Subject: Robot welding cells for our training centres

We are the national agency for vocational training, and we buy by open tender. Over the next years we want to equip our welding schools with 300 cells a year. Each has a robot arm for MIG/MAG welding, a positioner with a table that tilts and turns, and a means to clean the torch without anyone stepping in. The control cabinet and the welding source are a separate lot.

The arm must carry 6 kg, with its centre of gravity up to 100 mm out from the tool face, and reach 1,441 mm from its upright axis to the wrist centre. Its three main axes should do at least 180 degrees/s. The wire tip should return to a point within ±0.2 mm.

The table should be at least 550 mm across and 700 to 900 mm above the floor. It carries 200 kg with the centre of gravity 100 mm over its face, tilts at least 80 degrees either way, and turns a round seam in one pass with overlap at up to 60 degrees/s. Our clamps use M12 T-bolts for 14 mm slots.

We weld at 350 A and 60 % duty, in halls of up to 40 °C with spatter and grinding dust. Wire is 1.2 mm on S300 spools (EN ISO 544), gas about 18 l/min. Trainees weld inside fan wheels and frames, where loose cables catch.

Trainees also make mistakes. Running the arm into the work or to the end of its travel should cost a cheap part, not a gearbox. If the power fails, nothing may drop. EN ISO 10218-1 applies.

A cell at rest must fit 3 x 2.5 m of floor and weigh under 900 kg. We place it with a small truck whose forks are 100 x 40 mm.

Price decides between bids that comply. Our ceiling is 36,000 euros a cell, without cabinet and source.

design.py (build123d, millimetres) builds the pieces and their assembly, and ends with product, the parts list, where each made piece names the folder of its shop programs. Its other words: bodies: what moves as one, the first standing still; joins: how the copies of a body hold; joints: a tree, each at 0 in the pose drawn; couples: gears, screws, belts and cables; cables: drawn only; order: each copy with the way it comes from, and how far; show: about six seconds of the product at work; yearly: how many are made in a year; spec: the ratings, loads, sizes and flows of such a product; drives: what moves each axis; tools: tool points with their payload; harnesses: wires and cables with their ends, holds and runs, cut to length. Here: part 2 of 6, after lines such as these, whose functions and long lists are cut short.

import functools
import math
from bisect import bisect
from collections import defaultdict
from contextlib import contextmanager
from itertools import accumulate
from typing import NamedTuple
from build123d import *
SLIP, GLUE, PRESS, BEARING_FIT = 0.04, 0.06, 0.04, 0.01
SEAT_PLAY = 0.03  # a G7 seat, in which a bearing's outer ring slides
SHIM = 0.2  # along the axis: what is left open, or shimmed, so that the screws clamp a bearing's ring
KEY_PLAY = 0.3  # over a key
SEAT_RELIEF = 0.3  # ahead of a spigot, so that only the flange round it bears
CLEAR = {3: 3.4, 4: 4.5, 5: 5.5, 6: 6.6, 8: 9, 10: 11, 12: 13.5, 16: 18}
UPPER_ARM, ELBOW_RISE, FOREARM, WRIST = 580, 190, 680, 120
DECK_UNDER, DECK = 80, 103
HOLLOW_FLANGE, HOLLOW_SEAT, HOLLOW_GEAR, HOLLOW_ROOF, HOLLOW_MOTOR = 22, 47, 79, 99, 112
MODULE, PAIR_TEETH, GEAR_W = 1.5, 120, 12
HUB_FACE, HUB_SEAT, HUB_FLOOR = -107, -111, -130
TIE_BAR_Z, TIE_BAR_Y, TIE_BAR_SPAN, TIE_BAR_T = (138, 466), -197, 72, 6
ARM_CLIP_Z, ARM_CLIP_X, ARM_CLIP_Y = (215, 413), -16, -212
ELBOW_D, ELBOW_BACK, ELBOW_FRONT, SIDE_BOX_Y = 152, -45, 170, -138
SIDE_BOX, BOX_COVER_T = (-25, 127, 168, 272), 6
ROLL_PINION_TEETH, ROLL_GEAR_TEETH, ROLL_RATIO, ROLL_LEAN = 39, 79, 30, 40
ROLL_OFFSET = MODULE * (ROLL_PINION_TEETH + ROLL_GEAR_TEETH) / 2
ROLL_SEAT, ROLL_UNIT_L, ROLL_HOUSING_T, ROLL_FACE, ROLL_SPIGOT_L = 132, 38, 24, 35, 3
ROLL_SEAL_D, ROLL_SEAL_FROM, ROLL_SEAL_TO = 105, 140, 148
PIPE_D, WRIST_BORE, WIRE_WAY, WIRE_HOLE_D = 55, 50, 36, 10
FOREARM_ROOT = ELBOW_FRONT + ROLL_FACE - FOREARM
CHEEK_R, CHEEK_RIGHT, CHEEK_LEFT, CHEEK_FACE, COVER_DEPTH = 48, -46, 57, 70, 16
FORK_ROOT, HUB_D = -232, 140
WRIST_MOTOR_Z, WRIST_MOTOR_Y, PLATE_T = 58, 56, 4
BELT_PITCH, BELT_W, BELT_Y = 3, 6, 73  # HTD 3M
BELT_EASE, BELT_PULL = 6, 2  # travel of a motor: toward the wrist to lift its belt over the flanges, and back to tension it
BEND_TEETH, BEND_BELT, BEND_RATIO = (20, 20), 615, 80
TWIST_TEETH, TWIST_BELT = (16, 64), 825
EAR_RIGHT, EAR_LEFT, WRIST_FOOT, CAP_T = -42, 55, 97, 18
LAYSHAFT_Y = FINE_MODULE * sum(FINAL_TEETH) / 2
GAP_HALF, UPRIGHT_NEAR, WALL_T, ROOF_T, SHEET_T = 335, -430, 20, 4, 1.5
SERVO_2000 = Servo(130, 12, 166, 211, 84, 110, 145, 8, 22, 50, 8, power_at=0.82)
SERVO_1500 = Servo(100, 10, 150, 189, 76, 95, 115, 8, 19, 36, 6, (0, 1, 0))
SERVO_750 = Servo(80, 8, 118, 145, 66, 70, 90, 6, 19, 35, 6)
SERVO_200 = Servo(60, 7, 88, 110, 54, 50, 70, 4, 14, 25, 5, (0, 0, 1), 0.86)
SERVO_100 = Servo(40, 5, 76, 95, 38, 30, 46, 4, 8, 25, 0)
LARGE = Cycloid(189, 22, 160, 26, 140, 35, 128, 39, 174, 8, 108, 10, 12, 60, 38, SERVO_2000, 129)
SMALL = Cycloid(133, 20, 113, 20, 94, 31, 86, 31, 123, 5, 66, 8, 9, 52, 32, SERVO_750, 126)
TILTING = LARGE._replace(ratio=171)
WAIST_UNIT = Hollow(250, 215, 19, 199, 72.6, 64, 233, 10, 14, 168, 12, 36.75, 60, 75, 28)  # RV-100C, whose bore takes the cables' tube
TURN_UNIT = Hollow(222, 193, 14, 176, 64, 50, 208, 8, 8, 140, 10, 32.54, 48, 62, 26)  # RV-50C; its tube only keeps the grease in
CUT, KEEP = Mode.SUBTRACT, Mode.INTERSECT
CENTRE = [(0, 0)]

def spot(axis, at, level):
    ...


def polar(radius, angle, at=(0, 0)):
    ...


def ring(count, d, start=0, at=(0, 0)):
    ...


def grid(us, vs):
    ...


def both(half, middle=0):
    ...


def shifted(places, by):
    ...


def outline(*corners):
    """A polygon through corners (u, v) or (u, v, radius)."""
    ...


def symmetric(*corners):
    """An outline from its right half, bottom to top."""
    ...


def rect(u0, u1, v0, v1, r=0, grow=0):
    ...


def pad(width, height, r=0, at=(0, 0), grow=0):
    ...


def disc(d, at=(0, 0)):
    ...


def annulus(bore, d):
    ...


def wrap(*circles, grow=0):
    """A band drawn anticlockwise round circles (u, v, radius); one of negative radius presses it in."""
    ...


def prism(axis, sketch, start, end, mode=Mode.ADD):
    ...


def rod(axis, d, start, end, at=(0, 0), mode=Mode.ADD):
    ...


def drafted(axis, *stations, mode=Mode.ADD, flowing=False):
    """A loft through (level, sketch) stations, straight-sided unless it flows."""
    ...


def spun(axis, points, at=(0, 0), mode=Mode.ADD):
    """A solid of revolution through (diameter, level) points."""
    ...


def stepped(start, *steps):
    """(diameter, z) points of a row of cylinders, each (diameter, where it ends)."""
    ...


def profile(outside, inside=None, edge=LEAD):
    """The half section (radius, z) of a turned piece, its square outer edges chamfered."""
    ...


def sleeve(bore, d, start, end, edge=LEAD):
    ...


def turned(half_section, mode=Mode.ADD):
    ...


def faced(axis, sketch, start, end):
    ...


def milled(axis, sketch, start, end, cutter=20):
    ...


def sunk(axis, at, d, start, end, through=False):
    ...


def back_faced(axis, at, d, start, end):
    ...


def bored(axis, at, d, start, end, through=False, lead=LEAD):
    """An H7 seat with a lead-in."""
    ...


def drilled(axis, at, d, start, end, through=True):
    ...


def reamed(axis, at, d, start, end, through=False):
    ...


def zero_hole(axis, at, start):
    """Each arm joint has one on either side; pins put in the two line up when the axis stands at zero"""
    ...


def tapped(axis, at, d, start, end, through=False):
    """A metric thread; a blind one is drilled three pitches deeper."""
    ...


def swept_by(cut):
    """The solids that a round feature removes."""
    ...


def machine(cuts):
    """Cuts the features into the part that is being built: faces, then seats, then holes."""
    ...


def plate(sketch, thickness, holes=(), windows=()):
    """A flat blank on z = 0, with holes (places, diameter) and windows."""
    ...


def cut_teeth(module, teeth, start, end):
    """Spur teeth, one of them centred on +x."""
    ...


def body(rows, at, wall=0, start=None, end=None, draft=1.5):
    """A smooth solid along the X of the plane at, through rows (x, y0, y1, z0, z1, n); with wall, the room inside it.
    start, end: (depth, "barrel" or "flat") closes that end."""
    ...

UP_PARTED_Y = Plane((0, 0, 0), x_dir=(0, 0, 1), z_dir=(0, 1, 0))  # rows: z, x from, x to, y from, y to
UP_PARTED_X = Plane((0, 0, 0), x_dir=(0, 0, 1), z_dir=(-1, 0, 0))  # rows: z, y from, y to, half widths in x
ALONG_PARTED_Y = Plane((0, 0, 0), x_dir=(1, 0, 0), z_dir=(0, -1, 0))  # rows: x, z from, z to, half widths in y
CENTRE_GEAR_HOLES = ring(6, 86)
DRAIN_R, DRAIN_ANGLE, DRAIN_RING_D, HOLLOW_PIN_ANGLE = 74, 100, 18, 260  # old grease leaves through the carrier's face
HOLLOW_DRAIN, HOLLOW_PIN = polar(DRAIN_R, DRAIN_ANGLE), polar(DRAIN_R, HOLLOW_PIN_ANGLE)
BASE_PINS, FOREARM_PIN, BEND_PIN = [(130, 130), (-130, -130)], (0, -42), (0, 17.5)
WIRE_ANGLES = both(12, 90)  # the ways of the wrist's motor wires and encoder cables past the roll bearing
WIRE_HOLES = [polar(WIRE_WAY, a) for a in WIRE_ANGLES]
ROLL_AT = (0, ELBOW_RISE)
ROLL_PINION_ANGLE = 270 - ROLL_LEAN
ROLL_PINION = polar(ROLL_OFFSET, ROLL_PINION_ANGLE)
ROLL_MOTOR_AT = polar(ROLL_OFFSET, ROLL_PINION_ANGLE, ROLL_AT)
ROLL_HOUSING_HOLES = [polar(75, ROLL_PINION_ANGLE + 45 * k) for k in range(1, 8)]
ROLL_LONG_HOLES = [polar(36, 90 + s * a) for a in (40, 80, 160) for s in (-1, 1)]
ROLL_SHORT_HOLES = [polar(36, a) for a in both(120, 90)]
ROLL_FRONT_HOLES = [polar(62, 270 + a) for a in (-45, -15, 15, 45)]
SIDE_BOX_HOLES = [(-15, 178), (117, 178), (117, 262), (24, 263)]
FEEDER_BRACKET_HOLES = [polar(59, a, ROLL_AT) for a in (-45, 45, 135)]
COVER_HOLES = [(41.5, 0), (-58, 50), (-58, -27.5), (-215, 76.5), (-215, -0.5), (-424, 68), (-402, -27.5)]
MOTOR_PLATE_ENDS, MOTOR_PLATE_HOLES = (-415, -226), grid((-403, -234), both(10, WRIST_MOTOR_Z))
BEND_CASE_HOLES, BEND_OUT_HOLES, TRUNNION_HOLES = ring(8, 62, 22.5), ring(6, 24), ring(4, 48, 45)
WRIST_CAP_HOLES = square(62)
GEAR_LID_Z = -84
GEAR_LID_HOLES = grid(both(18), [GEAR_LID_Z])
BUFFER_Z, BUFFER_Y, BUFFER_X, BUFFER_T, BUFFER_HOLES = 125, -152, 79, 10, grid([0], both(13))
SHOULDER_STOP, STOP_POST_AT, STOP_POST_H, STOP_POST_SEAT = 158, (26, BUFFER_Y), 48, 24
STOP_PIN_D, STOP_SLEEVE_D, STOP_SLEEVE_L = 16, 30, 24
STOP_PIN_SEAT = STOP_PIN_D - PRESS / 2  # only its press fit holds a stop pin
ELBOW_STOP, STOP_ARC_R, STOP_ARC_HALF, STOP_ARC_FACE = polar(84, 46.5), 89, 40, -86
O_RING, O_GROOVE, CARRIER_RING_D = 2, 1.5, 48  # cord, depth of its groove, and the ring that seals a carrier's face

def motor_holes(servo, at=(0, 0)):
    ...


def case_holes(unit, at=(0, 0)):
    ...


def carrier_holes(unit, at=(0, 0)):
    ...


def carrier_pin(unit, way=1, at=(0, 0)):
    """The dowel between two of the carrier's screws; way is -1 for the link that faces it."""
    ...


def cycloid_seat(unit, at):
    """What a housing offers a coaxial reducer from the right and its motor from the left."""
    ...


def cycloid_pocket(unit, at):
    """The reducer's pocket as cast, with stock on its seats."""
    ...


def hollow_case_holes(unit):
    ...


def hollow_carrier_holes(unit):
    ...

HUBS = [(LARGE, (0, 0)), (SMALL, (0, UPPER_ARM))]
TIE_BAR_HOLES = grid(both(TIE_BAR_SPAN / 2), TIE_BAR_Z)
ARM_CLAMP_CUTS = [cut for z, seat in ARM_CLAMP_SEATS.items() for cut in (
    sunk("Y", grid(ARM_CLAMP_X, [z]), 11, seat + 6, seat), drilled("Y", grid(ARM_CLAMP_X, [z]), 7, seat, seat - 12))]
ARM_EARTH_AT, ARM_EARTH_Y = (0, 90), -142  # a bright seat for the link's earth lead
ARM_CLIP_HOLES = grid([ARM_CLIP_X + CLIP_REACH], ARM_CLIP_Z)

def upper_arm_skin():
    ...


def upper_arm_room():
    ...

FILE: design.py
UPPER_ARM_CUTS = [
    faced("Y", disc(LARGE.case + 30), HUB_FACE + 7, HUB_FACE),
    faced("Y", disc(2 * STOP_ARC_R + 30, (0, UPPER_ARM)), STOP_ARC_FACE + 4, STOP_ARC_FACE),
    faced("Y", disc(SMALL.case + 5, (0, UPPER_ARM)), STOP_ARC_FACE + 1, HUB_FACE),
    *(cut for unit, at in HUBS for cut in (
        bored("Y", [at], unit.carrier, HUB_FACE, HUB_SEAT),
        sunk("Y", [at], CARRIER_RING_D, HUB_SEAT, HUB_SEAT - O_GROOVE),
        reamed("Y", [carrier_pin(unit, -1, at)], 6, HUB_SEAT, HUB_SEAT - 9),
        drilled("Y", carrier_holes(unit, at), CLEAR[unit.out_screw], STOP_ARC_FACE + 4, HUB_FLOOR - 2),
        sunk("Y", [at], unit.out_circle + 22, HUB_FLOOR - 3, HUB_FLOOR),
        tapped("Y", [at], 5, HUB_FLOOR, HUB_FLOOR + 10))),
    *(milled("Y", pad(130, 22, 0, (0, z)), TIE_BAR_Y - 11, TIE_BAR_Y, 12) for z in TIE_BAR_Z),
    tapped("Y", TIE_BAR_HOLES, 5, TIE_BAR_Y, TIE_BAR_Y + 12),
    sunk("Y", [ARM_EARTH_AT], 20, ARM_EARTH_Y - 3, ARM_EARTH_Y),
    tapped("Y", [ARM_EARTH_AT], 6, ARM_EARTH_Y, ARM_EARTH_Y + 12),
    sunk("Y", grid([0], ARM_CLIP_Z), 30, ARM_CLIP_Y - 3, ARM_CLIP_Y),
    tapped("Y", ARM_CLIP_HOLES, 5, ARM_CLIP_Y, ARM_CLIP_Y + 18, through=True),
    *(tapped("X", shifted(BUFFER_HOLES, (BUFFER_Y, BUFFER_Z)), 5, s * BUFFER_X, s * (BUFFER_X - 24), through=True) for s in (-1, 1)),
    zero_hole("X", (-134, 0), 100.5),
    zero_hole("X", (-134, UPPER_ARM), -76.5)]
THRUST_T = 4


def make_upper_arm():
    with BuildPart() as p:
        add(upper_arm_skin())
        add(upper_arm_room(), mode=CUT)
        machine(ARM_CLAMP_CUTS + UPPER_ARM_CUTS)
    return p.part


def thrust_ring(unit):
    """Spreads the load of the carrier's screw heads over the casting"""
    with BuildPart() as p:
        plate(annulus(*both(21, unit.out_circle)), THRUST_T, [(carrier_holes(unit), CLEAR[unit.out_screw])])
    return p.part


def make_shoulder_ring():
    return thrust_ring(LARGE)


def make_elbow_ring():
    return thrust_ring(SMALL)


HUB_POST_L = 15
HUB_POST_CUTS = [tapped("Z", CENTRE, 5, HUB_POST_L, HUB_POST_L - 8)]


def make_hub_post():
    with BuildPart() as p:
        prism("Z", hexagon(8), 0, HUB_POST_L)
        rod("Z", 5, 0, -8)
        machine(HUB_POST_CUTS)
    return p.part


def hub_cap(unit):
    """Keeps spatter from the carrier's screws."""
    with BuildPart() as p:
        plate(disc(unit.out_circle + 24), SHEET_T, [(CENTRE, CLEAR[5])])
    return p.part


def make_shoulder_cap():
    return hub_cap(LARGE)


def make_elbow_cap():
    return hub_cap(SMALL)


STOP_POST = profile(stepped(0, (30, STOP_POST_H)), edge=1)  # for the upper arm's rear pad
STOP_POST_CUTS = [sunk("Z", CENTRE, 17, STOP_POST_H, STOP_POST_SEAT), drilled("Z", CENTRE, CLEAR[10], STOP_POST_SEAT, 0)]


def make_stop_post():
    with BuildPart() as p:
        turned(STOP_POST)
        machine(STOP_POST_CUTS)
    return p.part


# ---------------------------------------------------------------- elbow housing, from the elbow axis

ROLL_BARREL_ROWS = [(x, ELBOW_RISE - under, ELBOW_RISE + over, -half, half, n) for x, under, over, half, n in (
    (ELBOW_BACK - 3, 62, 62, 62, 3.4), (10, 70, 84, 70, 3.2), (100, 78, 90, 78, 2.8), (150, 81, 84, 81, 2.2), (ELBOW_FRONT + 3, 81, 81, 81, 2))]
ELBOW_NECK_ROWS = [(-40, -50, 56, -70, 16, 4), (30, -60, 112, -73, 34, 4.5), (100, -42, 160, -68, 54, 4.5), (170, -36, 165, -56, 60, 4)]
ELBOW_MOTOR_POCKET = [(118, HUB_SEAT + SMALL.out + SMALL.motor_l + 3), (123, 60)]
ELBOW_WALL = 7
ELBOW_CLIP, ELBOW_CLIP_Z = (60, -104), 280
ELBOW_WIRE_HOLE, ELBOW_WIRE_BOSS, ROLL_WIRE_HOLE = (56, 78), 56, (98, -104)
ELBOW_PAD = Plane((92, 0, -2), x_dir=(0, 1, 0), z_dir=spot("Y", polar(1, -39), 0))  # a bumper on the neck's front
ELBOW_PAD_CUT = tapped("Z", BUFFER_HOLES, 5, 0, -12)


def side_box(grow=0):
    """The junction box on the elbow's right, its rear top corner cut off."""
    back, front, foot, top = SIDE_BOX
    return wrap((back + 16, foot + 16, 16), (front - 16, foot + 16, 16), (front - 16, top - 16, 16), (back + 52, top - 16, 16), (back + 16, top - 52, 16), grow=grow)


def roll_motor_niche(grow=0):
    return wrap((*ROLL_MOTOR_AT, 43), (-170, ROLL_MOTOR_AT[1], 43), grow=grow)


@functools.cache
def elbow_skin():
    with BuildPart() as p:
        add(body(ROLL_BARREL_ROWS, ALONG_PARTED_Y))
        add(body(ELBOW_NECK_ROWS, UP_PARTED_Y))
        spun("Y", [(ELBOW_D - 3, HUB_SEAT + SMALL.out - 3), (ELBOW_D + 1, 0), (ELBOW_D, 18), (ELBOW_D - 4, 23), (ELBOW_D - 12, 25)])
        drafted("Y", *((y, side_box(g)) for y, g in ((SIDE_BOX_Y - 3, 0), (-20, 2.5))))
        prism("X", wrap((*ROLL_MOTOR_AT, 44), (0, 147, 70)), ROLL_SEAT - 3, ELBOW_FRONT + 3)
        drafted("Y", *((y, rect(*both(12, ELBOW_CLIP[0]), 262, ELBOW_CLIP_Z + 2, 4, g)) for y, g in ((ELBOW_CLIP[1] - 12, 0), (0, 2), (20, -3.5))))
        spun("Y", [(32, ELBOW_WIRE_BOSS), (35, 36)], ELBOW_WIRE_HOLE)
        spun("Y", [(34, HUB_SEAT + SMALL.out - 3), (36, -56)], ELBOW_STOP)
        extrude(ELBOW_PAD * pad(24, 48, 10), amount=-12, taper=-10)
        cycloid_pocket(SMALL, (0, 0))
    return p.part


@functools.cache
def elbow_room():
    front = ELBOW_FRONT - 24
    with BuildPart() as p:
        add(body(ROLL_BARREL_ROWS, ALONG_PARTED_Y, ELBOW_WALL))
        add(body(ELBOW_NECK_ROWS, UP_PARTED_Y, ELBOW_WALL))
        prism("Y", rect(ELBOW_BACK + 20, front, 0, 300), -100, 100, KEEP)
        prism("Y", side_box(-6), SIDE_BOX_Y + 16, -30)
        prism("Y", side_box(-11), SIDE_BOX_Y - 6, SIDE_BOX_Y + 17)
        for at in SIDE_BOX_HOLES:
            rod("Y", 13, SIDE_BOX_Y - 6, SIDE_BOX_Y + 18, at, CUT)
        rod("Y", ELBOW_D - 10, -100, 100, mode=CUT)
        rod("Y", 34, -80, -44, ELBOW_STOP, CUT)
        extrude(ELBOW_PAD * pad(16, 42, 7), amount=-20, mode=CUT)
        boss, floor = ROLL_SEAL_FROM - 3, ROLL_SEAL_TO + 2
        spun("X", [(ROLL_SEAL_D + 10, boss), (ROLL_SEAL_D + 45, floor - 3)], ROLL_AT, CUT)
        spun("X", stepped(ELBOW_BACK - 6, (77, boss - 1), (ROLL_SEAL_D - 8, floor), (120, ELBOW_FRONT + 6)), ROLL_AT)
        prism("X", roll_motor_niche(5), ELBOW_BACK - 10, front, CUT)  # the niche's wall runs into the front wall and shuts the roll gears' grease room
    return p.part


@functools.cache
def elbow_niche():
    with BuildPart() as p:
        prism("X", roll_motor_niche(), ELBOW_BACK - 20, ROLL_SEAT - 3)
    return p.part


ELBOW_GREASE_Y = HUB_SEAT + SMALL.out + 28
ROLL_VENT, ROLL_VENT_Z = (ELBOW_FRONT - 14, 12), ELBOW_RISE + 82
ELBOW_CUTS = [
    *cycloid_seat(SMALL, (0, 0)),
    faced("Y", rect(*SIDE_BOX, grow=30), SIDE_BOX_Y - 4, SIDE_BOX_Y),
    faced("Y", rect(*both(36, ELBOW_CLIP[0]), ELBOW_CLIP_Z, ELBOW_CLIP_Z + 22), ELBOW_CLIP[1] - 13, ELBOW_CLIP[1] + 16),
    tapped("Y", SIDE_BOX_HOLES, 4, SIDE_BOX_Y, SIDE_BOX_Y + 10),
    sunk("Y", [ELBOW_WIRE_HOLE], 22, ELBOW_WIRE_BOSS, 34, through=True),
    faced("X", rect(-135, 115, 45, 305), ELBOW_FRONT + 4, ELBOW_FRONT),
    bored("X", [ROLL_AT], 130 + SEAT_PLAY, ELBOW_FRONT, ELBOW_FRONT - 3),
    sunk("X", [ROLL_AT], 125, ELBOW_FRONT - 3, ROLL_SEAL_TO),
    bored("X", [ROLL_AT], ROLL_SEAL_D, ROLL_SEAL_TO, ROLL_SEAL_FROM),
    sunk("X", [ROLL_MOTOR_AT], 70, ELBOW_FRONT, ROLL_SEAT + 18),
    bored("X", [ROLL_MOTOR_AT], 63, ROLL_SEAT + 18, ROLL_SEAT - 3, through=True),
    tapped("X", [(y, z + ELBOW_RISE) for y, z in ROLL_HOUSING_HOLES], 5, ELBOW_FRONT, ELBOW_FRONT - 14),
    faced("X", pad(180, 180, 0, ROLL_AT), ELBOW_BACK - 4, ELBOW_BACK),
    bored("X", [ROLL_AT], 82, ELBOW_BACK, ELBOW_BACK + 12),
    sunk("X", [ROLL_AT], 80, ELBOW_BACK + 12, ELBOW_BACK + 20, through=True),
    back_faced("X", [ROLL_MOTOR_AT], 82, ROLL_SEAT, ROLL_SEAT - 4),
    tapped("X", ring(4, 71, 0, ROLL_MOTOR_AT), 4, ROLL_SEAT, ROLL_SEAT + 8),
    tapped("X", FEEDER_BRACKET_HOLES, 6, ELBOW_BACK, ELBOW_BACK + 12),
    tapped("Z", [ELBOW_CLIP], 5, ELBOW_CLIP_Z, ELBOW_CLIP_Z - 15, through=True),
    drilled("Z", [ROLL_WIRE_HOLE], 22, SIDE_BOX[2] - 2, SIDE_BOX[2] + 7),
    sunk("Y", [ELBOW_STOP], 38, HUB_SEAT + SMALL.out - 4, HUB_SEAT + SMALL.out),
    reamed("Y", [ELBOW_STOP], STOP_PIN_SEAT, HUB_SEAT + SMALL.out, HUB_SEAT + SMALL.out + 27),
    tapped("Z", [ROLL_VENT], 8, ROLL_VENT_Z + 2, ELBOW_RISE + 59, through=True),
    zero_hole("X", (-72, 0), 1 - ELBOW_D / 2),
    tapped("Z", [(0, ELBOW_GREASE_Y)], 8, -ELBOW_D / 2, -44, through=True),
    tapped("X", [(ELBOW_GREASE_Y, 0)], 8, -ELBOW_D / 2, -44, through=True)]


def make_elbow_housing():
    with BuildPart() as p:
        add(elbow_skin())
        add(elbow_niche(), mode=CUT)
        add(elbow_room(), mode=CUT)
        spun("Y", ELBOW_MOTOR_POCKET, mode=CUT)
        machine(ELBOW_CUTS)
        add([ELBOW_PAD * tool for tool in swept_by(ELBOW_PAD_CUT)], mode=CUT)
    return p.part


# ---------------------------------------------------------------- forearm and its covers, from the wrist centre

MOTOR_TUNNEL = (-395, -242)
# The motors' room is shut off from the torch cable's channel: the wires rise through a trough over the guide pipe, behind that pipe's seal,
# and those of the bend motor go on in a gutter of the unbroken floor
WIRE_TROUGH, WIRE_GUTTER, GUTTER_FLOOR = (-425, -356, -14, 14), (-390, -304, 11, 29), 31


def cheek(grow=0):
    """The forearm from the side: it arches over the torch cable and dips to the wrist."""
    return wrap((0, 0, CHEEK_R), (-300, -510, 600), (-400, 54, 35), (-402, 0, 35), (-210, -408, -400), grow=grow)


@functools.cache
def forearm_skin():
    with BuildPart() as p:
        prism("Y", cheek(), -80, 80)
        prism("X", symmetric((CHEEK_FACE + 2.5, -60), (CHEEK_FACE + 4, 0), (CHEEK_FACE + 2, 100)), -450, 60, KEEP)
        spun("X", [(HUB_D, FOREARM_ROOT - 4), (HUB_D, FOREARM_ROOT + 16), (HUB_D - 8, FOREARM_ROOT + 36), (104, FOREARM_ROOT + 66),
                   (82, FOREARM_ROOT + 100), (72, FOREARM_ROOT + 150)])
    return p.part


@functools.cache
def forearm_room():
    with BuildPart() as p:
        prism("Z", rect(FORK_ROOT, 110, CHEEK_RIGHT, CHEEK_LEFT, 48), -60, 100)
        prism("X", rect(-42, 46, -70, 27, 24), FOREARM_ROOT + 142, FORK_ROOT + 50)
        rod("X", PIPE_D + 3, FOREARM_ROOT - 6, FOREARM_ROOT + 155)
        prism("Y", rect(*MOTOR_TUNNEL, 34, 82, 6), -80, 80)
        prism("Z", rect(*WIRE_TROUGH, 6), 20, 44)
        prism("Z", rect(*WIRE_GUTTER, 6), GUTTER_FLOOR, 44)
    return p.part


SPIGOT_FLOOR = FOREARM_ROOT + ROLL_SPIGOT_L + SEAT_RELIEF
FOREARM_CUTS = [
    *(cut for s in (-1, 1) for cut in (
        faced("Y", rect(-460, 70, -75, 115), s * (CHEEK_FACE + 4.5), s * CHEEK_FACE),
        milled("Y", rect(MOTOR_PLATE_ENDS[0] - BELT_PULL - 0.5, MOTOR_PLATE_ENDS[1] + BELT_EASE + 0.5, *both(21, WRIST_MOTOR_Z), 7),
               s * CHEEK_FACE, s * WRIST_MOTOR_Y, 12),
        tapped("Y", MOTOR_PLATE_HOLES, 4, s * WRIST_MOTOR_Y, s * (WRIST_MOTOR_Y - 11)),
        tapped("Y", COVER_HOLES, 4, s * CHEEK_FACE, s * (CHEEK_FACE - 8.5)))),
    bored("Y", CENTRE, 70, -CHEEK_FACE, -53),
    sunk("Y", CENTRE, 56, -53, CHEEK_RIGHT, through=True),
    tapped("Y", BEND_CASE_HOLES, 3, -53, CHEEK_RIGHT, through=True),
    bored("Y", CENTRE, 75, CHEEK_FACE, 60),
    sunk("Y", CENTRE, 71, 60, CHEEK_LEFT, through=True),
    faced("X", disc(HUB_D + 50), FOREARM_ROOT - 4, FOREARM_ROOT),
    bored("X", CENTRE, 100, FOREARM_ROOT, SPIGOT_FLOOR),
    tapped("X", ROLL_LONG_HOLES, 5, SPIGOT_FLOOR, FOREARM_ROOT + 16),
    drilled("X", WIRE_HOLES, WIRE_HOLE_D, SPIGOT_FLOOR, FOREARM_ROOT + 56),
    reamed("X", [FOREARM_PIN], 4, SPIGOT_FLOOR, SPIGOT_FLOOR + 6),
    zero_hole("Z", (FOREARM_ROOT + 8, 0), HUB_D / 2),
    zero_hole("X", (-53, 0), CHEEK_R),
    drilled("X", ROLL_FRONT_HOLES, CLEAR[5], FOREARM_ROOT, FOREARM_ROOT + 12),
    *(milled("Z", rect(FOREARM_ROOT + 11, FOREARM_ROOT + 84, *both(9, y), 4.2), -HUB_D / 2, z + 5.5, 8) for y, z in ROLL_FRONT_HOLES)]


def make_forearm():
    with BuildPart() as p:
        add(forearm_skin())
        add(forearm_room(), mode=CUT)
        machine(FOREARM_CUTS)
    return p.part


COVER_SEAT = 9


@functools.cache
def cover_room(side):
    with BuildPart() as p:
        drafted("Y", *((side * y, cheek(g)) for y, g in ((-3, -4.5), (COVER_DEPTH - 7, -5), (COVER_DEPTH - 4, -8))))
        for at in COVER_HOLES:
            spun("Y", [(13, -3 * side), (14, side * COVER_DEPTH)], at, CUT)
    return p.part


def cover_skin(side):
    """A forearm cover with its rim on y = 0; side is -1 for the right one."""
    with BuildPart() as p:
        edge = [(COVER_DEPTH - 8 + 8 * math.sin(t), 8 * math.cos(t) - 8.3) for t in (k * math.pi / 8 for k in range(5))]
        drafted("Y", *((side * y, cheek(g)) for y, g in ((-2, 0), *edge)))
    return p.part


def cover_cuts(side):
    return [faced("Y", rect(-460, 70, -75, 115), -3 * side, 0), sunk("Y", COVER_HOLES, 8, side * COVER_DEPTH, side * COVER_SEAT),
            drilled("Y", COVER_HOLES, CLEAR[4], side * COVER_SEAT, 0)]


def make_right_cover():
    with BuildPart() as p:
        add(cover_skin(-1))
        add(cover_room(-1), mode=CUT)
        machine(cover_cuts(-1))
    return p.part


def make_left_cover():
    with BuildPart() as p:
        add(cover_skin(1))
        add(cover_room(1), mode=CUT)
        machine(cover_cuts(1))
    return p.part

# ---------------------------------------------------------------- wrist body, from the wrist centre

WRIST_ROWS = [(z, -45, 58, -half, half, n) for z, half, n in ((-WRIST_FOOT - 3, 46, 3.6), (-72, 45, 3.8), (-42, 36, 5), (-4, 33, 7), (33, 33, 7))]
EAR_INNER, WRIST_THROAT, EAR_HALF = -31, -62, 33
CARTRIDGE_D, CARTRIDGE_SEAT, CARTRIDGE_HOLES = 26, 77, grid(both(18), [0])


def cartridge_flange(grow=0):
    (left, right), middle = CARTRIDGE_HOLES, (0, 0, CARTRIDGE_D / 2 + 0.3)
    return wrap((*right, 4.5), middle, (*left, 4.5), middle, grow=grow)


@functools.cache
def wrist_casting():
    with BuildPart() as p:
        add(body(WRIST_ROWS, UP_PARTED_X, end=(33, "barrel")))
        drafted("X", *((x, rect(EAR_INNER + 2, WRIST_BORE / 2 - 1, WRIST_THROAT, 70, 14, g)) for x, g in ((-60, 1.5), (0, 0), (60, 1.5))), mode=CUT)
    return p.part


WRIST_CUTS = [
    faced("Y", rect(-75, 75, -130, 62), EAR_LEFT + 4, EAR_LEFT),
    bored("Y", CENTRE, 32, EAR_LEFT, 23, through=True),
    sunk("Y", CENTRE, 31.5, EAR_INNER + 3, EAR_INNER),
    tapped("Y", TRUNNION_HOLES, 4, EAR_LEFT, EAR_LEFT - 10),
    tapped("Y", GEAR_LID_HOLES, 3, EAR_LEFT, EAR_LEFT - 7),
    drilled("Y", [(0, GEAR_LID_Z - 3)], 8, EAR_LEFT, EAR_LEFT - 4),  # grease port
    faced("Y", rect(-75, 75, -130, 62), EAR_RIGHT - 4, EAR_RIGHT),
    bored("Y", CENTRE, 14, EAR_RIGHT, EAR_INNER, through=True),
    drilled("Y", BEND_OUT_HOLES, CLEAR[4], EAR_RIGHT, EAR_INNER),
    faced("Z", rect(-75, 75, -75, 85), -WRIST_FOOT - 3, -WRIST_FOOT),
    bored("Z", CENTRE, 76, -WRIST_FOOT, 2 - WRIST_FOOT),
    sunk("Z", CENTRE, 72, 2 - WRIST_FOOT, -80),
    sunk("Z", CENTRE, WRIST_BORE, -80, -30),
    milled("Z", Pos(Y=LAYSHAFT_Y) * cartridge_flange(0.5), -WRIST_FOOT, SHIM - CARTRIDGE_SEAT, 8),
    bored("Z", [(0, LAYSHAFT_Y)], CARTRIDGE_D, SHIM - CARTRIDGE_SEAT, -2, lead=0.3),
    tapped("Z", shifted(CARTRIDGE_HOLES, (0, LAYSHAFT_Y)), 3, SHIM - CARTRIDGE_SEAT, 8 - CARTRIDGE_SEAT),
    tapped("Z", WRIST_CAP_HOLES, 4, -WRIST_FOOT, 10 - WRIST_FOOT),
    reamed("Y", [BEND_PIN], 4, EAR_RIGHT, EAR_RIGHT + 6),
    zero_hole("X", (-36, 0), EAR_HALF - 2),
    *(tapped("X", [(LAYSHAFT_Y, 0)], 8, s * EAR_HALF, s * 15, through=True) for s in (-1, 1))]  # grease ports of the bevel gears


def make_wrist_body():
    with BuildPart() as p:
        add(wrist_casting())
        machine(WRIST_CUTS)
    return p.part


# ---------------------------------------------------------------- servo motors (bought): z = 0 on the flange, shaft toward +z

def key_top(shaft, key):
    return shaft / 2 + {5: 2, 6: 2.5, 8: 3}[key]  # DIN 6885


def keyway(shaft, key, start, end):
    prism("Z", rect(0, key_top(shaft, key) + KEY_PLAY, *both(key / 2)), start, end, CUT)


def servo_sockets(servo):
    """The power and the encoder socket: diameter, mouth, and the way it faces."""
    large, way = servo.frame > 90, Vector(servo.power)
    d, stand = (26, 12) if large else (18, 5)
    knee = Vector(servo.frame / 2 + (stand if way.X else d / 2 + 2), 0, -servo.power_at * servo.body)
    return (d, knee if way.X else knee + way * (d / 2 + 1), way), (16, Vector(servo.cap / 2 + stand, 0, -(servo.body + servo.length) / 2), Vector(1, 0, 0))


def rotor(servo, play=0):
    """Shaft, brake disc and magnet rotor."""
    shaft, disc_at = servo.shaft + play, -0.8 * servo.body
    return stepped(-servo.body - play, (shaft, disc_at - 2 - play), (0.6 * servo.frame + 10 * play, disc_at + 2 + play), (shaft, -0.6 * servo.body - play),
                   (servo.frame / 2 + 10 * play, -2 * servo.flange + play), (shaft, servo.reach))


def shaft_end(servo):
    return [tapped("Z", CENTRE, 6, servo.reach, servo.reach - 16)] if servo.shaft > 14 else []


def servo_case(servo):
    half, brake = servo.frame / 2, -0.6 * servo.body
    with BuildPart() as p:
        prism("Z", pad(servo.frame, servo.frame), 0, -servo.flange)
        prism("Z", pad(servo.frame - 2, servo.frame - 2), -servo.flange, brake)  # stator
        prism("Z", pad(servo.frame, servo.frame), brake, -servo.body)  # brake
        rod("Z", servo.circle + 2.5 * servo.screw - 1, 1, -servo.length, mode=KEEP)
        for at in motor_holes(servo):
            flute = 0.8 * servo.screw + 1.6
            prism("Z", wrap((*at, flute), (1.5 * at[0], 1.5 * at[1], 1.8 * flute)), -servo.flange, -servo.body, CUT)
        spun("Z", [(servo.cap, -servo.body), (servo.cap - 1, 3 - servo.length), (servo.cap - 7, -servo.length)])  # encoder
        if servo is SERVO_2000:
            for at in ring(4, servo.cap + 18, 45):
                spun("Z", [(8, -servo.body), (8, -servo.body - 2), (5, -servo.body - 3)], at)  # heads of the encoder cap's screws
            for z in (-servo.flange - 14, brake + 1):  # seams between the stator and its end bells
                prism("Z", Face(disc(2 * servo.frame).outer_wire(), [pad(servo.frame - 3, servo.frame - 3).outer_wire()]), z, z - 1, CUT)
        spun("Z", [(servo.pilot - SLIP, 0), (servo.pilot - SLIP, 2), (servo.pilot - 1, 2.5)])
        for d, mouth, way in servo_sockets(servo):
            at = (0, mouth.Z)
            prism("X", pad(16, 11, 2, at) if servo is SERVO_100 else disc(d if way.X else d - 4, at), half / 2, mouth.X)
            if not way.X:
                extrude(Plane(mouth, z_dir=way) * disc(d), amount=-d - 1)
        spun("Z", rotor(servo, 0.05), mode=CUT)
        machine([drilled("Z", motor_holes(servo), CLEAR[servo.screw], 0, -servo.flange)])
    return p.part


def servo_shaft(servo):
    with BuildPart() as p:
        turned(profile(rotor(servo)))
        if servo.key:
            prism("Z", rect(0, key_top(servo.shaft, servo.key), *both(servo.key / 2 - 0.01)), 9, servo.reach - 2)
        else:
            prism("Z", rect(servo.shaft / 2 - 0.5, 10, -5, 5), 7, servo.reach, CUT)
        machine(shaft_end(servo))
    return p.part


def make_large_motor():
    return servo_case(SERVO_2000)


def make_large_motor_shaft():
    return servo_shaft(SERVO_2000)


def make_slewing_motor():
    return servo_case(SERVO_1500)


def make_slewing_motor_shaft():
    return servo_shaft(SERVO_1500)


def make_elbow_motor():
    return servo_case(SERVO_750)


def make_elbow_motor_shaft():
    return servo_shaft(SERVO_750)


def make_roll_motor():
    return servo_case(SERVO_200)


def make_roll_motor_shaft():
    return servo_shaft(SERVO_200)


def make_wrist_motor():
    return servo_case(SERVO_100)


def make_wrist_motor_shaft():
    return servo_shaft(SERVO_100)


# ---------------------------------------------------------------- standard parts

def make_cap_screw(m, length):  # ISO 4762
    head, key = {3: (5.5, 2.5), 4: (7, 3), 5: (8.5, 4), 6: (10, 5), 8: (13, 6), 10: (16, 8), 12: (18, 10)}[m]
    with BuildPart() as p:
        spun("Z", [(m - 0.8, -length), (m, 0.4 - length), (m, 0), (head, 0), (head, 0.9 * m), (head - 0.18 * m, m)])
        prism("Z", hexagon(key), m, 0.45 * m, CUT)
    return p.part


def make_button_screw(m, length):  # ISO 7380
    with BuildPart() as p:
        spun("Z", [(m - 0.8, -length), (m, 0.4 - length), (m, 0), (1.9 * m, 0), (1.9 * m, 0.08 * m), (1.6 * m, 0.33 * m), (0.85 * m, 0.55 * m)])
        prism("Z", hexagon({3: 2, 4: 2.5, 5: 3}[m]), m, 0.2 * m, CUT)
    return p.part


def make_set_screw(m, length):  # ISO 4026
    with BuildPart() as p:
        spun("Z", [(m - 0.8, -length), (m, 0.4 - length), (m, 0)])
        prism("Z", hexagon(m / 2), 0, -0.45 * m, CUT)
    return p.part


def make_bolt(m, length):  # ISO 4017
    with BuildPart() as p:
        spun("Z", [(m - 1.2, -length), (m, 0.6 - length), (m, 0)])
        prism("Z", hexagon({10: 16, 16: 24}[m]), 0, {10: 6.4, 16: 10}[m])
    return p.part


DOWELS = {"Dowel": (4, 10), "Shank pin": (4, 8), "Carrier dowel": (6, 16), "Base dowel": (10, 20), "Diamond pin": (10, 20),
          "Tilt stop pin": (STOP_PIN_D, 45), "Elbow stop pin": (STOP_PIN_D, 50)}
# A dowel that only clocks a piece, which a spigot or a round dowel centres, has a diamond head: width of its two lands, and its play
DIAMOND_HEADS = {"Dowel": (0.8, SLIP), "Carrier dowel": (1, SLIP), "Diamond pin": (3, BEARING_FIT)}
STOP_PINS = {"Tilt stop pin": 70, "Elbow stop pin": 78}  # grams; hardened, to bear their drives' peak torque


def make_dowel(d, length):  # ISO 2338, ISO 8734
    with BuildPart() as p:
        turned(profile(stepped(0, (d, length)), edge=d / 10))
    return p.part


def make_diamond_pin(name="Diamond pin"):
    """Its head is relieved along x, toward the spigot or round dowel, so that their distance may stray."""
    (d, length), (land, play) = DOWELS[name], DIAMOND_HEADS[name]
    with BuildPart() as p:
        turned(profile(stepped(0, (d + PRESS / 2, length / 2), (d - play, length)), edge=d / 10))
        prism("Z", (disc(2 * d) - symmetric((land / 2, -d / 2), (0.4 * d, 0), (land / 2, d / 2))).face(), length / 2, length, CUT)
    return p.part


def hexagon(flats):
    return outline(*ring(6, flats / math.cos(math.pi / 6)))


def plain_ring(bore, d, width, edge=0.3):
    with BuildPart() as p:
        turned(sleeve(bore, d, 0, width, edge))
    return p.part


def bearing_ring(bore, d, width, outer):
    """The rolling elements are drawn as one band on the inner ring"""
    middle, ball = (bore + d) / 2, min(width / 4, (d - bore) / 8)
    with BuildPart() as p:
        turned(sleeve(middle + 0.1, d, 0, width, 0.3) if outer else sleeve(bore, middle, 0, width, 0.3))
        with Locations((0, 0, width / 2)):
            Torus(middle / 2, ball + 0.04 * outer, mode=CUT if outer else Mode.ADD)
    return p.part


def lip_seal(shaft, d, width):
    with BuildPart() as p:
        r, rim = shaft / 2, d / 2
        turned([(r + 0.8, 0), (rim, 0), (rim, width), (rim - 1.4, width), (rim - 1.4, 1.4), (r + 2.2, 1.4), (r + 2.2, width - 0.5), (r + 0.8, width - 0.5),
                (r, width - 1.5), (r, width - 2)])
    return p.part


O_RING_BORES = {"Hollow": WAIST_UNIT.spigot - 2 * O_GROOVE, "Turn": TURN_UNIT.spigot - 2 * O_GROOVE,
                "Large": LARGE.spigot - 2 * O_GROOVE, "Small": SMALL.spigot - 2 * O_GROOVE,
                "Carrier": CARRIER_RING_D - 2 * O_RING, "Drain": DRAIN_RING_D - 2 * O_RING}


def o_ring(bore, cord=O_RING):
    with BuildPart() as p:
        Torus((bore + cord) / 2, cord / 2)
    return p.part


def nut(m, flats, height):
    with BuildPart() as p:
        plate(hexagon(flats), height, [(CENTRE, m)])
    return p.part


NUT_H, TOOTHED_T, RING_LUG_T, SETTING_WASHER_T = 5.2, 0.7, 0.8, 1.6


def make_nut():  # ISO 4032
    return nut(6, 10, NUT_H)


def make_lock_nut():  # ISO 7040
    with BuildPart() as p:
        plate(hexagon(10), NUT_H, [(CENTRE, 6)])
        turned(sleeve(6, 9.4, NUT_H, 7, 0))
    return p.part


def make_toothed_washer():  # DIN 6798 A, drawn flat
    return plain_ring(6.4, 11, TOOTHED_T, 0)


def make_setting_washer():
    return plain_ring(8.4, 16, SETTING_WASHER_T, 0)


def make_earth_stud():
    return make_cap_screw(6, 16)


def make_washer():
    return plain_ring(17, 30, 3, 0)


ROLL_BEARING, FLANGE_BEARING, CHEEK_BEARING, IDLE_BEARING = (90, 130, 16), (60, 76, 8), (60, 75, 7), (60, 110, 28)


def make_roll_bearing_inner():
    return bearing_ring(*ROLL_BEARING, False)


def make_roll_bearing_outer():
    return bearing_ring(*ROLL_BEARING, True)


def make_flange_bearing_inner():
    return bearing_ring(*FLANGE_BEARING, False)


def make_flange_bearing_outer():
    return bearing_ring(*FLANGE_BEARING, True)


def make_cheek_bearing_inner():
    return bearing_ring(*CHEEK_BEARING, False)


def make_cheek_bearing_outer():
    return bearing_ring(*CHEEK_BEARING, True)


def make_pinion_bearing_inner():
    return plain_ring(8, 12.5, 7, 0)


def make_pinion_bearing_outer():
    return plain_ring(12.6, 22, 7)


def make_layshaft_bearing_inner():
    return plain_ring(10, 13.8, 6, 0)


def make_layshaft_bearing_outer():
    return plain_ring(13.9, 22, 6)


def make_idle_bearing_inner():
    return bearing_ring(*IDLE_BEARING, False)


def make_idle_bearing_outer():
    return bearing_ring(*IDLE_BEARING, True)


def make_tube_seal():
    return lip_seal(WAIST_UNIT.tube, WAIST_UNIT.seal, 8)


def make_turn_seal():
    return lip_seal(TURN_UNIT.tube, TURN_UNIT.seal, 8)


def make_roll_seal():
    return lip_seal(100, 115, 8)


def make_gear_seal():
    return lip_seal(SLEEVE_D, ROLL_SEAL_D, ROLL_SEAL_TO - ROLL_SEAL_FROM)


def make_flange_seal():
    return lip_seal(65, 75, 5)


def make_hollow_o_ring():
    return o_ring(O_RING_BORES["Hollow"])


def make_turn_o_ring():
    return o_ring(O_RING_BORES["Turn"])


def make_large_o_ring():
    return o_ring(O_RING_BORES["Large"])


def make_small_o_ring():
    return o_ring(O_RING_BORES["Small"])


def make_carrier_o_ring():
    return o_ring(O_RING_BORES["Carrier"])


def make_drain_o_ring():
    return o_ring(O_RING_BORES["Drain"])


SETTING_SHIM_T = 0.5
SHIM_RINGS = {"Pinion": (8, 12, SHIM), "Cartridge": (3, 6, SHIM), "Setting": (10, 22, SETTING_SHIM_T)}


def make_pinion_shim():
    return plain_ring(*SHIM_RINGS["Pinion"], 0)


def make_cartridge_shim():
    return plain_ring(*SHIM_RINGS["Cartridge"], 0)


def make_setting_shim():
    return plain_ring(*SHIM_RINGS["Setting"], 0)


def make_roll_shim():
    return plain_ring(122, ROLL_BEARING[1] - 0.2, SHIM, 0)


def make_flange_shim():
    return plain_ring(72, FLANGE_BEARING[1] - 0.2, SHIM, 0)


# ---------------------------------------------------------------- coaxial cycloidal reducers (bought): z = 0 on the seat, motor toward +z

O_RING_AT = 6


def cycloid_case(unit):
    with BuildPart() as p:
        spigot, groove = unit.spigot - SLIP, unit.spigot - 2 * O_GROOVE
        turned(profile(stepped(-unit.flange, (unit.case, 0), (spigot, O_RING_AT - 1.4), (groove, O_RING_AT + 1.4), (spigot, unit.spigot_l)),
                       stepped(-unit.flange, (unit.carrier + 0.1, 0.1), (unit.tail + 0.1, unit.spigot_l)), 0.3))
        machine([drilled("Z", case_holes(unit), CLEAR[unit.case_screw], -unit.flange, 0)])
    return p.part


def carrier_cuts(unit):
    return [tapped("Z", carrier_holes(unit), unit.out_screw, -unit.out, 2 * unit.out_screw - unit.out)]


def cycloid_carrier(unit):
    with BuildPart() as p:
        turned(profile(stepped(-unit.out, (unit.carrier - SLIP, 0), (unit.tail, unit.tail_l))))
        machine([drilled("Z", CENTRE, unit.gear + 1, unit.tail_l, -unit.out), reamed("Z", [carrier_pin(unit)], 6, -unit.out, 9 - unit.out), *carrier_cuts(unit)])
    return p.part


def cycloid_input(unit):
    servo, top = unit.servo, unit.motor_l - 6
    with BuildPart() as p:
        turned(profile(stepped(8 - unit.out, (21, 0), (unit.gear, top))))
        cut_teeth(MODULE, 12, 8 - unit.out, 20 - unit.out)
        rod("Z", servo.shaft, top, unit.motor_l - servo.reach, mode=CUT)
        rod("Z", CLEAR[6], top, -unit.out, mode=CUT)
        keyway(servo.shaft, servo.key, top, unit.motor_l - servo.reach)
    return p.part


def make_large_reducer_case():
    return cycloid_case(LARGE)


def make_large_reducer_carrier():
    return cycloid_carrier(LARGE)


def make_large_reducer_input():
    return cycloid_input(LARGE)


def make_tilt_reducer_case():
    return cycloid_case(TILTING)


def make_tilt_reducer_carrier():
    return cycloid_carrier(TILTING)


def make_tilt_reducer_input():
    return cycloid_input(TILTING)


def make_small_reducer_case():
    return cycloid_case(SMALL)


def make_small_reducer_carrier():
    return cycloid_carrier(SMALL)


def make_small_reducer_input():
    return cycloid_input(SMALL)


# ---------------------------------------------------------------- hollow drives of waist and table: z = 0 on the carrier's face

def hollow_case(unit):
    spigot, groove, ring_at, top = unit.spigot - SLIP, unit.spigot - 2 * O_GROOVE, HOLLOW_SEAT + O_RING_AT, HOLLOW_SEAT + unit.spigot_l
    with BuildPart() as p:
        turned(profile(stepped(8, (spigot, HOLLOW_FLANGE), (unit.case, HOLLOW_SEAT), (spigot, ring_at - 1.4), (groove, ring_at + 1.4), (spigot, top)),
                       stepped(8, (unit.carrier + 0.1, 30.1), (150.1, top)), 0.3))
        machine([drilled("Z", hollow_case_holes(unit), CLEAR[unit.case_screw], HOLLOW_FLANGE, HOLLOW_SEAT)])
    return p.part


TUBE_SEAT, GEAR_PILOT = 25, 72
HOLLOW_INPUT_CUTS = [tapped("Z", CENTRE_GEAR_HOLES, 5, HOLLOW_GEAR, HOLLOW_GEAR - 9)]


def hollow_carrier_cuts(unit):
    return [tapped("Z", hollow_carrier_holes(unit), unit.out_screw, 0, 20)]


def hollow_carrier(unit):
    with BuildPart() as p:
        turned(profile(stepped(0, (unit.carrier - SLIP, 30), (150, unit.length)),
                       stepped(0, (70.5, 3), (unit.bore, 29.9), (82.1, 39.9), (100.1, 55.1), (82.1, 62), (102, unit.length))))
        machine([*hollow_carrier_cuts(unit), reamed("Z", [HOLLOW_PIN], 6, 0, 9), drilled("Z", [HOLLOW_DRAIN], 10, 0, 45)])
    return p.part


def hollow_input(unit):
    with BuildPart() as p:
        turned(profile(stepped(30, (82, 40), (100, 55), (82, 65), (100, HOLLOW_GEAR), (GEAR_PILOT - SLIP, HOLLOW_GEAR + 6)), stepped(30, (unit.bore, HOLLOW_GEAR + 6))))
        machine(HOLLOW_INPUT_CUTS)
    return p.part


def make_hollow_reducer_case():
    return hollow_case(WAIST_UNIT)


def make_hollow_reducer_carrier():
    return hollow_carrier(WAIST_UNIT)


def make_hollow_reducer_input():
    return hollow_input(WAIST_UNIT)


def make_turn_reducer_case():
    return hollow_case(TURN_UNIT)


def make_turn_reducer_carrier():
    return hollow_carrier(TURN_UNIT)


def make_turn_reducer_input():
    return hollow_input(TURN_UNIT)


def tip_d(module, teeth):
    return module * (teeth + 2)


TUBE_WALL_T, TUBE_TOP = 3, HOLLOW_MOTOR + 4
TUBE_BORE, LINER_FOOT = WAIST_UNIT.tube - 2 * TUBE_WALL_T, DECK_UNDER - DECK - 2
TUBE_LINER = profile(stepped(LINER_FOOT, (TUBE_BORE - 0.2, TUBE_TOP - 32)) + stepped(TUBE_TOP - 30, (TUBE_BORE + 2 * PRESS, TUBE_TOP), (64, TUBE_TOP + 3)),
                     [(52, LINER_FOOT), (49, LINER_FOOT + 6), (49, TUBE_TOP - 4), (51, TUBE_TOP), (56, TUBE_TOP + 3)])
CENTRE_GEAR_CUTS = [drilled("Z", CENTRE_GEAR_HOLES, CLEAR[5], GEAR_W, 0)]
PINION_HUB, PINION_FROM, PINION_TO = 8, 20, 34
SLEWING_PINION_CUTS = [tapped("X", [(0, 14)], 4, 17, 9, through=True)]


def tube_section(unit):  # tapered for the seal's lip
    return profile([*stepped(0, (69, 3), (unit.bore + 2 * PRESS, TUBE_SEAT), (unit.tube, TUBE_TOP - 5)), (unit.tube - 4, TUBE_TOP)],
                   stepped(0, (unit.tube - 2 * TUBE_WALL_T, TUBE_TOP)), 0.3)


def gear_section(unit):
    return sleeve(GEAR_PILOT, tip_d(MODULE, unit.gear_teeth), 0, GEAR_W)


def pinion_section(unit):
    return profile(stepped(PINION_HUB, (34, PINION_FROM), (tip_d(MODULE, unit.pinion_teeth), PINION_TO)), stepped(PINION_HUB, (SERVO_1500.shaft, PINION_TO)))


def hollow_tube(unit):
    with BuildPart() as p:
        turned(tube_section(unit))
    return p.part


def hollow_gear(unit):
    with BuildPart() as p:
        turned(gear_section(unit))
        machine(CENTRE_GEAR_CUTS)
        cut_teeth(MODULE, unit.gear_teeth, 0, GEAR_W)
    return p.part


def hollow_pinion(unit):
    with BuildPart() as p:
        turned(pinion_section(unit))
        keyway(SERVO_1500.shaft, SERVO_1500.key, PINION_HUB, PINION_TO)
        machine(SLEWING_PINION_CUTS)
        cut_teeth(MODULE, unit.pinion_teeth, PINION_FROM, PINION_TO)
    return p.part


def make_cable_tube():
    return hollow_tube(WAIST_UNIT)


def make_tube_liner():
    with BuildPart() as p:
        turned(TUBE_LINER)
    return p.part


def make_centre_gear():
    return hollow_gear(WAIST_UNIT)


def make_slewing_pinion():
    return hollow_pinion(WAIST_UNIT)


def make_turn_tube():
    return hollow_tube(TURN_UNIT)


def make_turn_gear():
    return hollow_gear(TURN_UNIT)


def make_turn_pinion():
    return hollow_pinion(TURN_UNIT)


# ---------------------------------------------------------------- roll drive: z forward, from the unit's seat or the elbow's front face

ROLL_UNIT_HOLES = ring(4, 71)
ROLL_UNIT_CUTS = [tapped("Z", motor_holes(SERVO_200), 4, -ROLL_UNIT_L, 10 - ROLL_UNIT_L, through=True), drilled("Z", ROLL_UNIT_HOLES, CLEAR[4], -8, 0)]
ROLL_OUT_D, ROLL_KEY, ROLL_HUB = 16, 5, 12


def make_roll_reducer_case():
    with BuildPart() as p:
        prism("Z", pad(60, 60, 7), -ROLL_UNIT_L, 10 - ROLL_UNIT_L)
        turned(profile(stepped(9 - ROLL_UNIT_L, (59, -8), (79, 0), (63 - SLIP, 10))))
        machine([sunk("Z", CENTRE, SERVO_200.pilot, -ROLL_UNIT_L, 3 - ROLL_UNIT_L), drilled("Z", CENTRE, 40, -ROLL_UNIT_L, 10), *ROLL_UNIT_CUTS])
    return p.part


def make_roll_reducer_output():
    with BuildPart() as p:
        turned(profile(stepped(-12, (39.9, ROLL_HUB), (ROLL_OUT_D, PINION_TO))))
        prism("Z", rect(0, key_top(ROLL_OUT_D, ROLL_KEY), *both(ROLL_KEY / 2 - 0.01)), 13, PINION_TO - 2)
    return p.part


def make_roll_reducer_input():
    with BuildPart() as p:
        turned(sleeve(SERVO_200.shaft, 38, -31, -12.5))
        keyway(SERVO_200.shaft, SERVO_200.key, -31, -12.5)
    return p.part


ROLL_PINION_BLANK = profile(stepped(ROLL_HUB, (36, PINION_FROM), (tip_d(MODULE, ROLL_PINION_TEETH), PINION_TO)), stepped(ROLL_HUB, (ROLL_OUT_D, PINION_TO)))
ROLL_PINION_CUTS = [tapped("X", [(0, 16)], 5, 18, 7.5, through=True)]
# The roll gear has no backlash: four springs turn the scissor gear against it with 13 N m, so that the two grip the pinion's teeth.
# The scissor gear is laid on one tooth ahead, where the pockets match and take the free springs, and is wound back by a pin wrench in its two holes.
# Only then is the pin driven in; out of mesh it keeps the two within a quarter of a millimetre.
ROLL_GEAR_BACK, ROLL_GEAR_SPLIT, ROLL_GEAR_FRONT, ROLL_GEAR_PILOT = -18.1, -12, -4, (-7, -3)
SCISSOR_W, SCISSOR_BORE, SCISSOR_R = 6, 90, 50.5
SCISSOR_PIN, SCISSOR_ANGLES = polar(SCISSOR_R, 45), range(0, 360, 90)
SCISSOR_SPRING_D, SCISSOR_WIRE, SCISSOR_FREE, SCISSOR_FITTED = 5, 1, 20, 16
SCISSOR_POCKET, SCISSOR_WIND, WRENCH_HOLES = SCISSOR_FREE + 1, 360 / ROLL_GEAR_TEETH, ring(2, 2 * SCISSOR_R, 135)


def spring_pockets(way):
    """Half of each spring lies in either wheel, and bears on one end of its pocket."""
    pocket = pad(SCISSOR_SPRING_D + 2.2, SCISSOR_POCKET, 1.05, (SCISSOR_R, way * (SCISSOR_POCKET - SCISSOR_FITTED) / 2))
    return [milled("Z", Rot(Z=a) * pocket, ROLL_GEAR_SPLIT, ROLL_GEAR_SPLIT + way * (SCISSOR_SPRING_D / 2 + 0.1), 2) for a in SCISSOR_ANGLES]


def roll_holes(start, end):
    return [drilled("Z", ROLL_LONG_HOLES + ROLL_SHORT_HOLES, CLEAR[5], start, end), drilled("Z", WIRE_HOLES, WIRE_HOLE_D, start, end)]


ROLL_GEAR = profile(stepped(ROLL_GEAR_BACK, (SCISSOR_BORE - SLIP, ROLL_GEAR_SPLIT), (tip_d(MODULE, ROLL_GEAR_TEETH), ROLL_GEAR_FRONT), (104, -3)),
                    stepped(ROLL_GEAR_BACK, (PIPE_D + 1, ROLL_GEAR_PILOT[0]), (ROLL_BEARING[0], ROLL_GEAR_PILOT[1])))
ROLL_GEAR_CUTS = [*spring_pockets(1), *roll_holes(ROLL_GEAR_BACK, ROLL_GEAR_PILOT[0]), drilled("Z", [SCISSOR_PIN], 4, ROLL_GEAR_SPLIT, ROLL_GEAR_SPLIT + 6, False)]
SCISSOR_GEAR = sleeve(SCISSOR_BORE, tip_d(MODULE, ROLL_GEAR_TEETH), ROLL_GEAR_SPLIT - SCISSOR_W, ROLL_GEAR_SPLIT)
SCISSOR_GEAR_CUTS = [*spring_pockets(-1), drilled("Z", [SCISSOR_PIN, *WRENCH_HOLES], 4.5, ROLL_GEAR_SPLIT, ROLL_GEAR_SPLIT - SCISSOR_W)]
SLEEVE_D, SLEEVE_END, SLEEVE_FLOOR, SLEEVE_COLLAR = 90, ROLL_SEAL_FROM - ELBOW_FRONT, -21, -20
SEAL_SLEEVE = profile([(SLEEVE_D - 3, SLEEVE_END), *stepped(SLEEVE_END + 4, (SLEEVE_D, SLEEVE_COLLAR), (100, ROLL_GEAR_BACK))],
                      stepped(SLEEVE_END, (84, SLEEVE_FLOOR), (PIPE_D + 1, ROLL_GEAR_BACK)), 0.3)  # keeps the scissor gear on its hub
SEAL_SLEEVE_CUTS = roll_holes(ROLL_GEAR_BACK, SLEEVE_FLOOR)
ROLL_SHAFT_END, ROLL_SHAFT_NOSE = ROLL_GEAR_PILOT[0] + SHIM, ROLL_FACE + ROLL_SPIGOT_L
ROLL_SHAFT = profile(stepped(ROLL_SHAFT_END, (ROLL_BEARING[0] - SLIP, ROLL_GEAR_PILOT[1]), (ROLL_BEARING[0] + BEARING_FIT, 13), (100, ROLL_HOUSING_T + 1),
                             (HUB_D, ROLL_FACE), (100 - 2 * SLIP, ROLL_SHAFT_NOSE)),
                     stepped(ROLL_SHAFT_END, (PIPE_D + 0.2, ROLL_SHAFT_NOSE)))
ROLL_SHAFT_CUTS = [drilled("Z", ROLL_LONG_HOLES, CLEAR[5], ROLL_SHAFT_END, ROLL_SHAFT_NOSE), drilled("Z", WIRE_HOLES, WIRE_HOLE_D, ROLL_SHAFT_END, ROLL_SHAFT_NOSE),
                   reamed("Z", [FOREARM_PIN], 4, ROLL_SHAFT_NOSE, ROLL_SHAFT_NOSE - 6),
                   tapped("Z", ROLL_SHORT_HOLES, 5, ROLL_SHAFT_END, 6), tapped("Z", ROLL_FRONT_HOLES, 5, ROLL_FACE, ROLL_HOUSING_T + 1, through=True)]
ROLL_HOUSING_SEAT, ROLL_LOBE_T, ROLL_GREASE = 18, 8, polar(ROLL_OFFSET + 24, ROLL_PINION_ANGLE)
ROLL_HOUSING_CUTS = [bored("Z", CENTRE, 130 + SEAT_PLAY, 0, 13 + SHIM), sunk("Z", CENTRE, 120, 13 + SHIM, 15), bored("Z", CENTRE, 115, 15, ROLL_HOUSING_T, through=True),
                     drilled("Z", ROLL_HOUSING_HOLES, CLEAR[5], 0, ROLL_HOUSING_T), sunk("Z", ROLL_HOUSING_HOLES, 12, ROLL_HOUSING_T, ROLL_HOUSING_SEAT),
                     tapped("Z", [ROLL_GREASE], 8, 0, ROLL_LOBE_T, through=True), zero_hole("Y", (0, 13), 80.5)]
PIPE_BACK, PIPE_LENGTH = ELBOW_BACK - 7, 398


def make_roll_pinion():
    with BuildPart() as p:
        turned(ROLL_PINION_BLANK)
        keyway(ROLL_OUT_D, ROLL_KEY, ROLL_HUB, PINION_TO)
        machine(ROLL_PINION_CUTS)
        cut_teeth(MODULE, ROLL_PINION_TEETH, PINION_FROM, PINION_TO)
    return p.part


def make_roll_gear():
    with BuildPart() as p:
        turned(ROLL_GEAR)
        machine(ROLL_GEAR_CUTS)
        cut_teeth(MODULE, ROLL_GEAR_TEETH, ROLL_GEAR_SPLIT, ROLL_GEAR_FRONT)
    return p.part


def make_scissor_gear():
    with BuildPart() as p:
        turned(SCISSOR_GEAR)
        machine(SCISSOR_GEAR_CUTS)
        cut_teeth(MODULE, ROLL_GEAR_TEETH, ROLL_GEAR_SPLIT - SCISSOR_W, ROLL_GEAR_SPLIT)
    return p.part


def make_scissor_spring():
    return plain_ring(SCISSOR_SPRING_D - 2 * SCISSOR_WIRE, SCISSOR_SPRING_D, SCISSOR_FITTED, 0)


def make_seal_sleeve():
    with BuildPart() as p:
        turned(SEAL_SLEEVE)
        machine(SEAL_SLEEVE_CUTS)
    return p.part


def make_roll_shaft():
    with BuildPart() as p:
        turned(ROLL_SHAFT)
        machine(ROLL_SHAFT_CUTS)
    return p.part


@functools.cache
def roll_housing_casting():
    with BuildPart() as p:
        drafted("Z", *((z, wrap((0, 0, 81), (*ROLL_PINION, 44), (0, -43, 70), grow=g)) for z, g in ((-2, 0), (ROLL_LOBE_T, -0.3))))
        spun("Z", [(161, 7), (160, ROLL_HOUSING_T + 2)])
        spun("Z", [(109, -2), (111, ROLL_HOUSING_T + 2)], mode=CUT)
    return p.part


ROLL_HOUSING_FACES = [faced("Z", pad(300, 300), -3, 0), faced("Z", pad(300, 300), ROLL_HOUSING_T + 3, ROLL_HOUSING_T)]


def make_roll_housing():
    with BuildPart() as p:
        add(roll_housing_casting())
        machine(ROLL_HOUSING_FACES + ROLL_HOUSING_CUTS)
    return p.part


def make_guide_pipe():
    return plain_ring(WRIST_BORE, PIPE_D, PIPE_LENGTH, 0)


PIPE_SEAL_W = 10


def make_pipe_seal():  # squeezed by a third between the pipe's end and the forearm's cast bore
    return plain_ring(PIPE_D, PIPE_D + 4.5, PIPE_SEAL_W, 0)


PIPE_CLIP_AT, PIPE_CLIP_EYES, PIPE_CLIP_W = 122, [polar(32.5, a) for a in WIRE_ANGLES], 9


def make_pipe_clip():
    with BuildPart() as p:
        plate(wrap((0, 0, PIPE_D / 2 + 1.2), *((*at, 5) for at in PIPE_CLIP_EYES)), PIPE_CLIP_W, [(CENTRE, PIPE_D), (PIPE_CLIP_EYES[:1], 5), (PIPE_CLIP_EYES[1:], 7)])
    return p.part


BUSH_POST, BUSH_SCREW = (0, 34.5), (0, -34.5)
PIPE_BUSH = sleeve(PIPE_D + 0.4, 82 + 2 * PRESS, 0, 12)
PIPE_BUSH_CUTS = [tapped("Z", [BUSH_POST, BUSH_SCREW], 5, 12, 0, through=True)]


def make_pipe_bush():
    with BuildPart() as p:
        turned(PIPE_BUSH)
        machine(PIPE_BUSH_CUTS)
    return p.part


# ---------------------------------------------------------------- wrist drives

def pitch_r(teeth):
    return teeth * BELT_PITCH / math.tau

def motor_place(teeth, belt):
    """Where a wrist motor lies when its belt is taut."""
    straight = belt - math.pi * (pitch_r(teeth[0]) + pitch_r(teeth[1]))
    centres = (straight + math.sqrt(straight ** 2 - 8 * (pitch_r(teeth[1]) - pitch_r(teeth[0])) ** 2)) / 4
    return -round(math.sqrt(centres ** 2 - WRIST_MOTOR_Z ** 2), 1), WRIST_MOTOR_Z


BEND_MOTOR_AT, TWIST_MOTOR_AT = motor_place(BEND_TEETH, BEND_BELT), motor_place(TWIST_TEETH, TWIST_BELT)
CORD_LINE = 0.38  # HTD 3M: from the pulley's rim to the pitch line
HUB_SCREW_Z = -5
MOTOR_PULLEY_CUTS = [tapped("X", [(0, HUB_SCREW_Z)], 3, 7, 3, through=True)]
WHEEL_SCREW_Z, WHEEL_HUB_Z = 4.3, 1
WHEEL_PULLEY_CUTS = [tapped("X", [(0, WHEEL_SCREW_Z)], 3, 31, 3, through=True)]


def pulley(teeth, hub, cuts):
    """hub: (diameter, z) points of its inner side."""
    d = 2 * (pitch_r(teeth) - CORD_LINE)
    with BuildPart() as p:
        turned(profile(hub + stepped(-1.2, (d + 4, -0.2), (d, BELT_W + 0.2), (d + 4, BELT_W + 1.2)), stepped(hub[0][1], (8, BELT_W + 1.2)), 0))
        machine([sunk("Z", ring(teeth, d - 0.7), 1.9, -0.2, BELT_W + 0.2), *cuts])
    return p.part


def make_bend_pulley():
    return pulley(BEND_TEETH[0], stepped(-9, (14, -1.2)), MOTOR_PULLEY_CUTS)


def make_twist_motor_pulley():
    return pulley(TWIST_TEETH[0], stepped(-9, (14, -1.2)), MOTOR_PULLEY_CUTS)
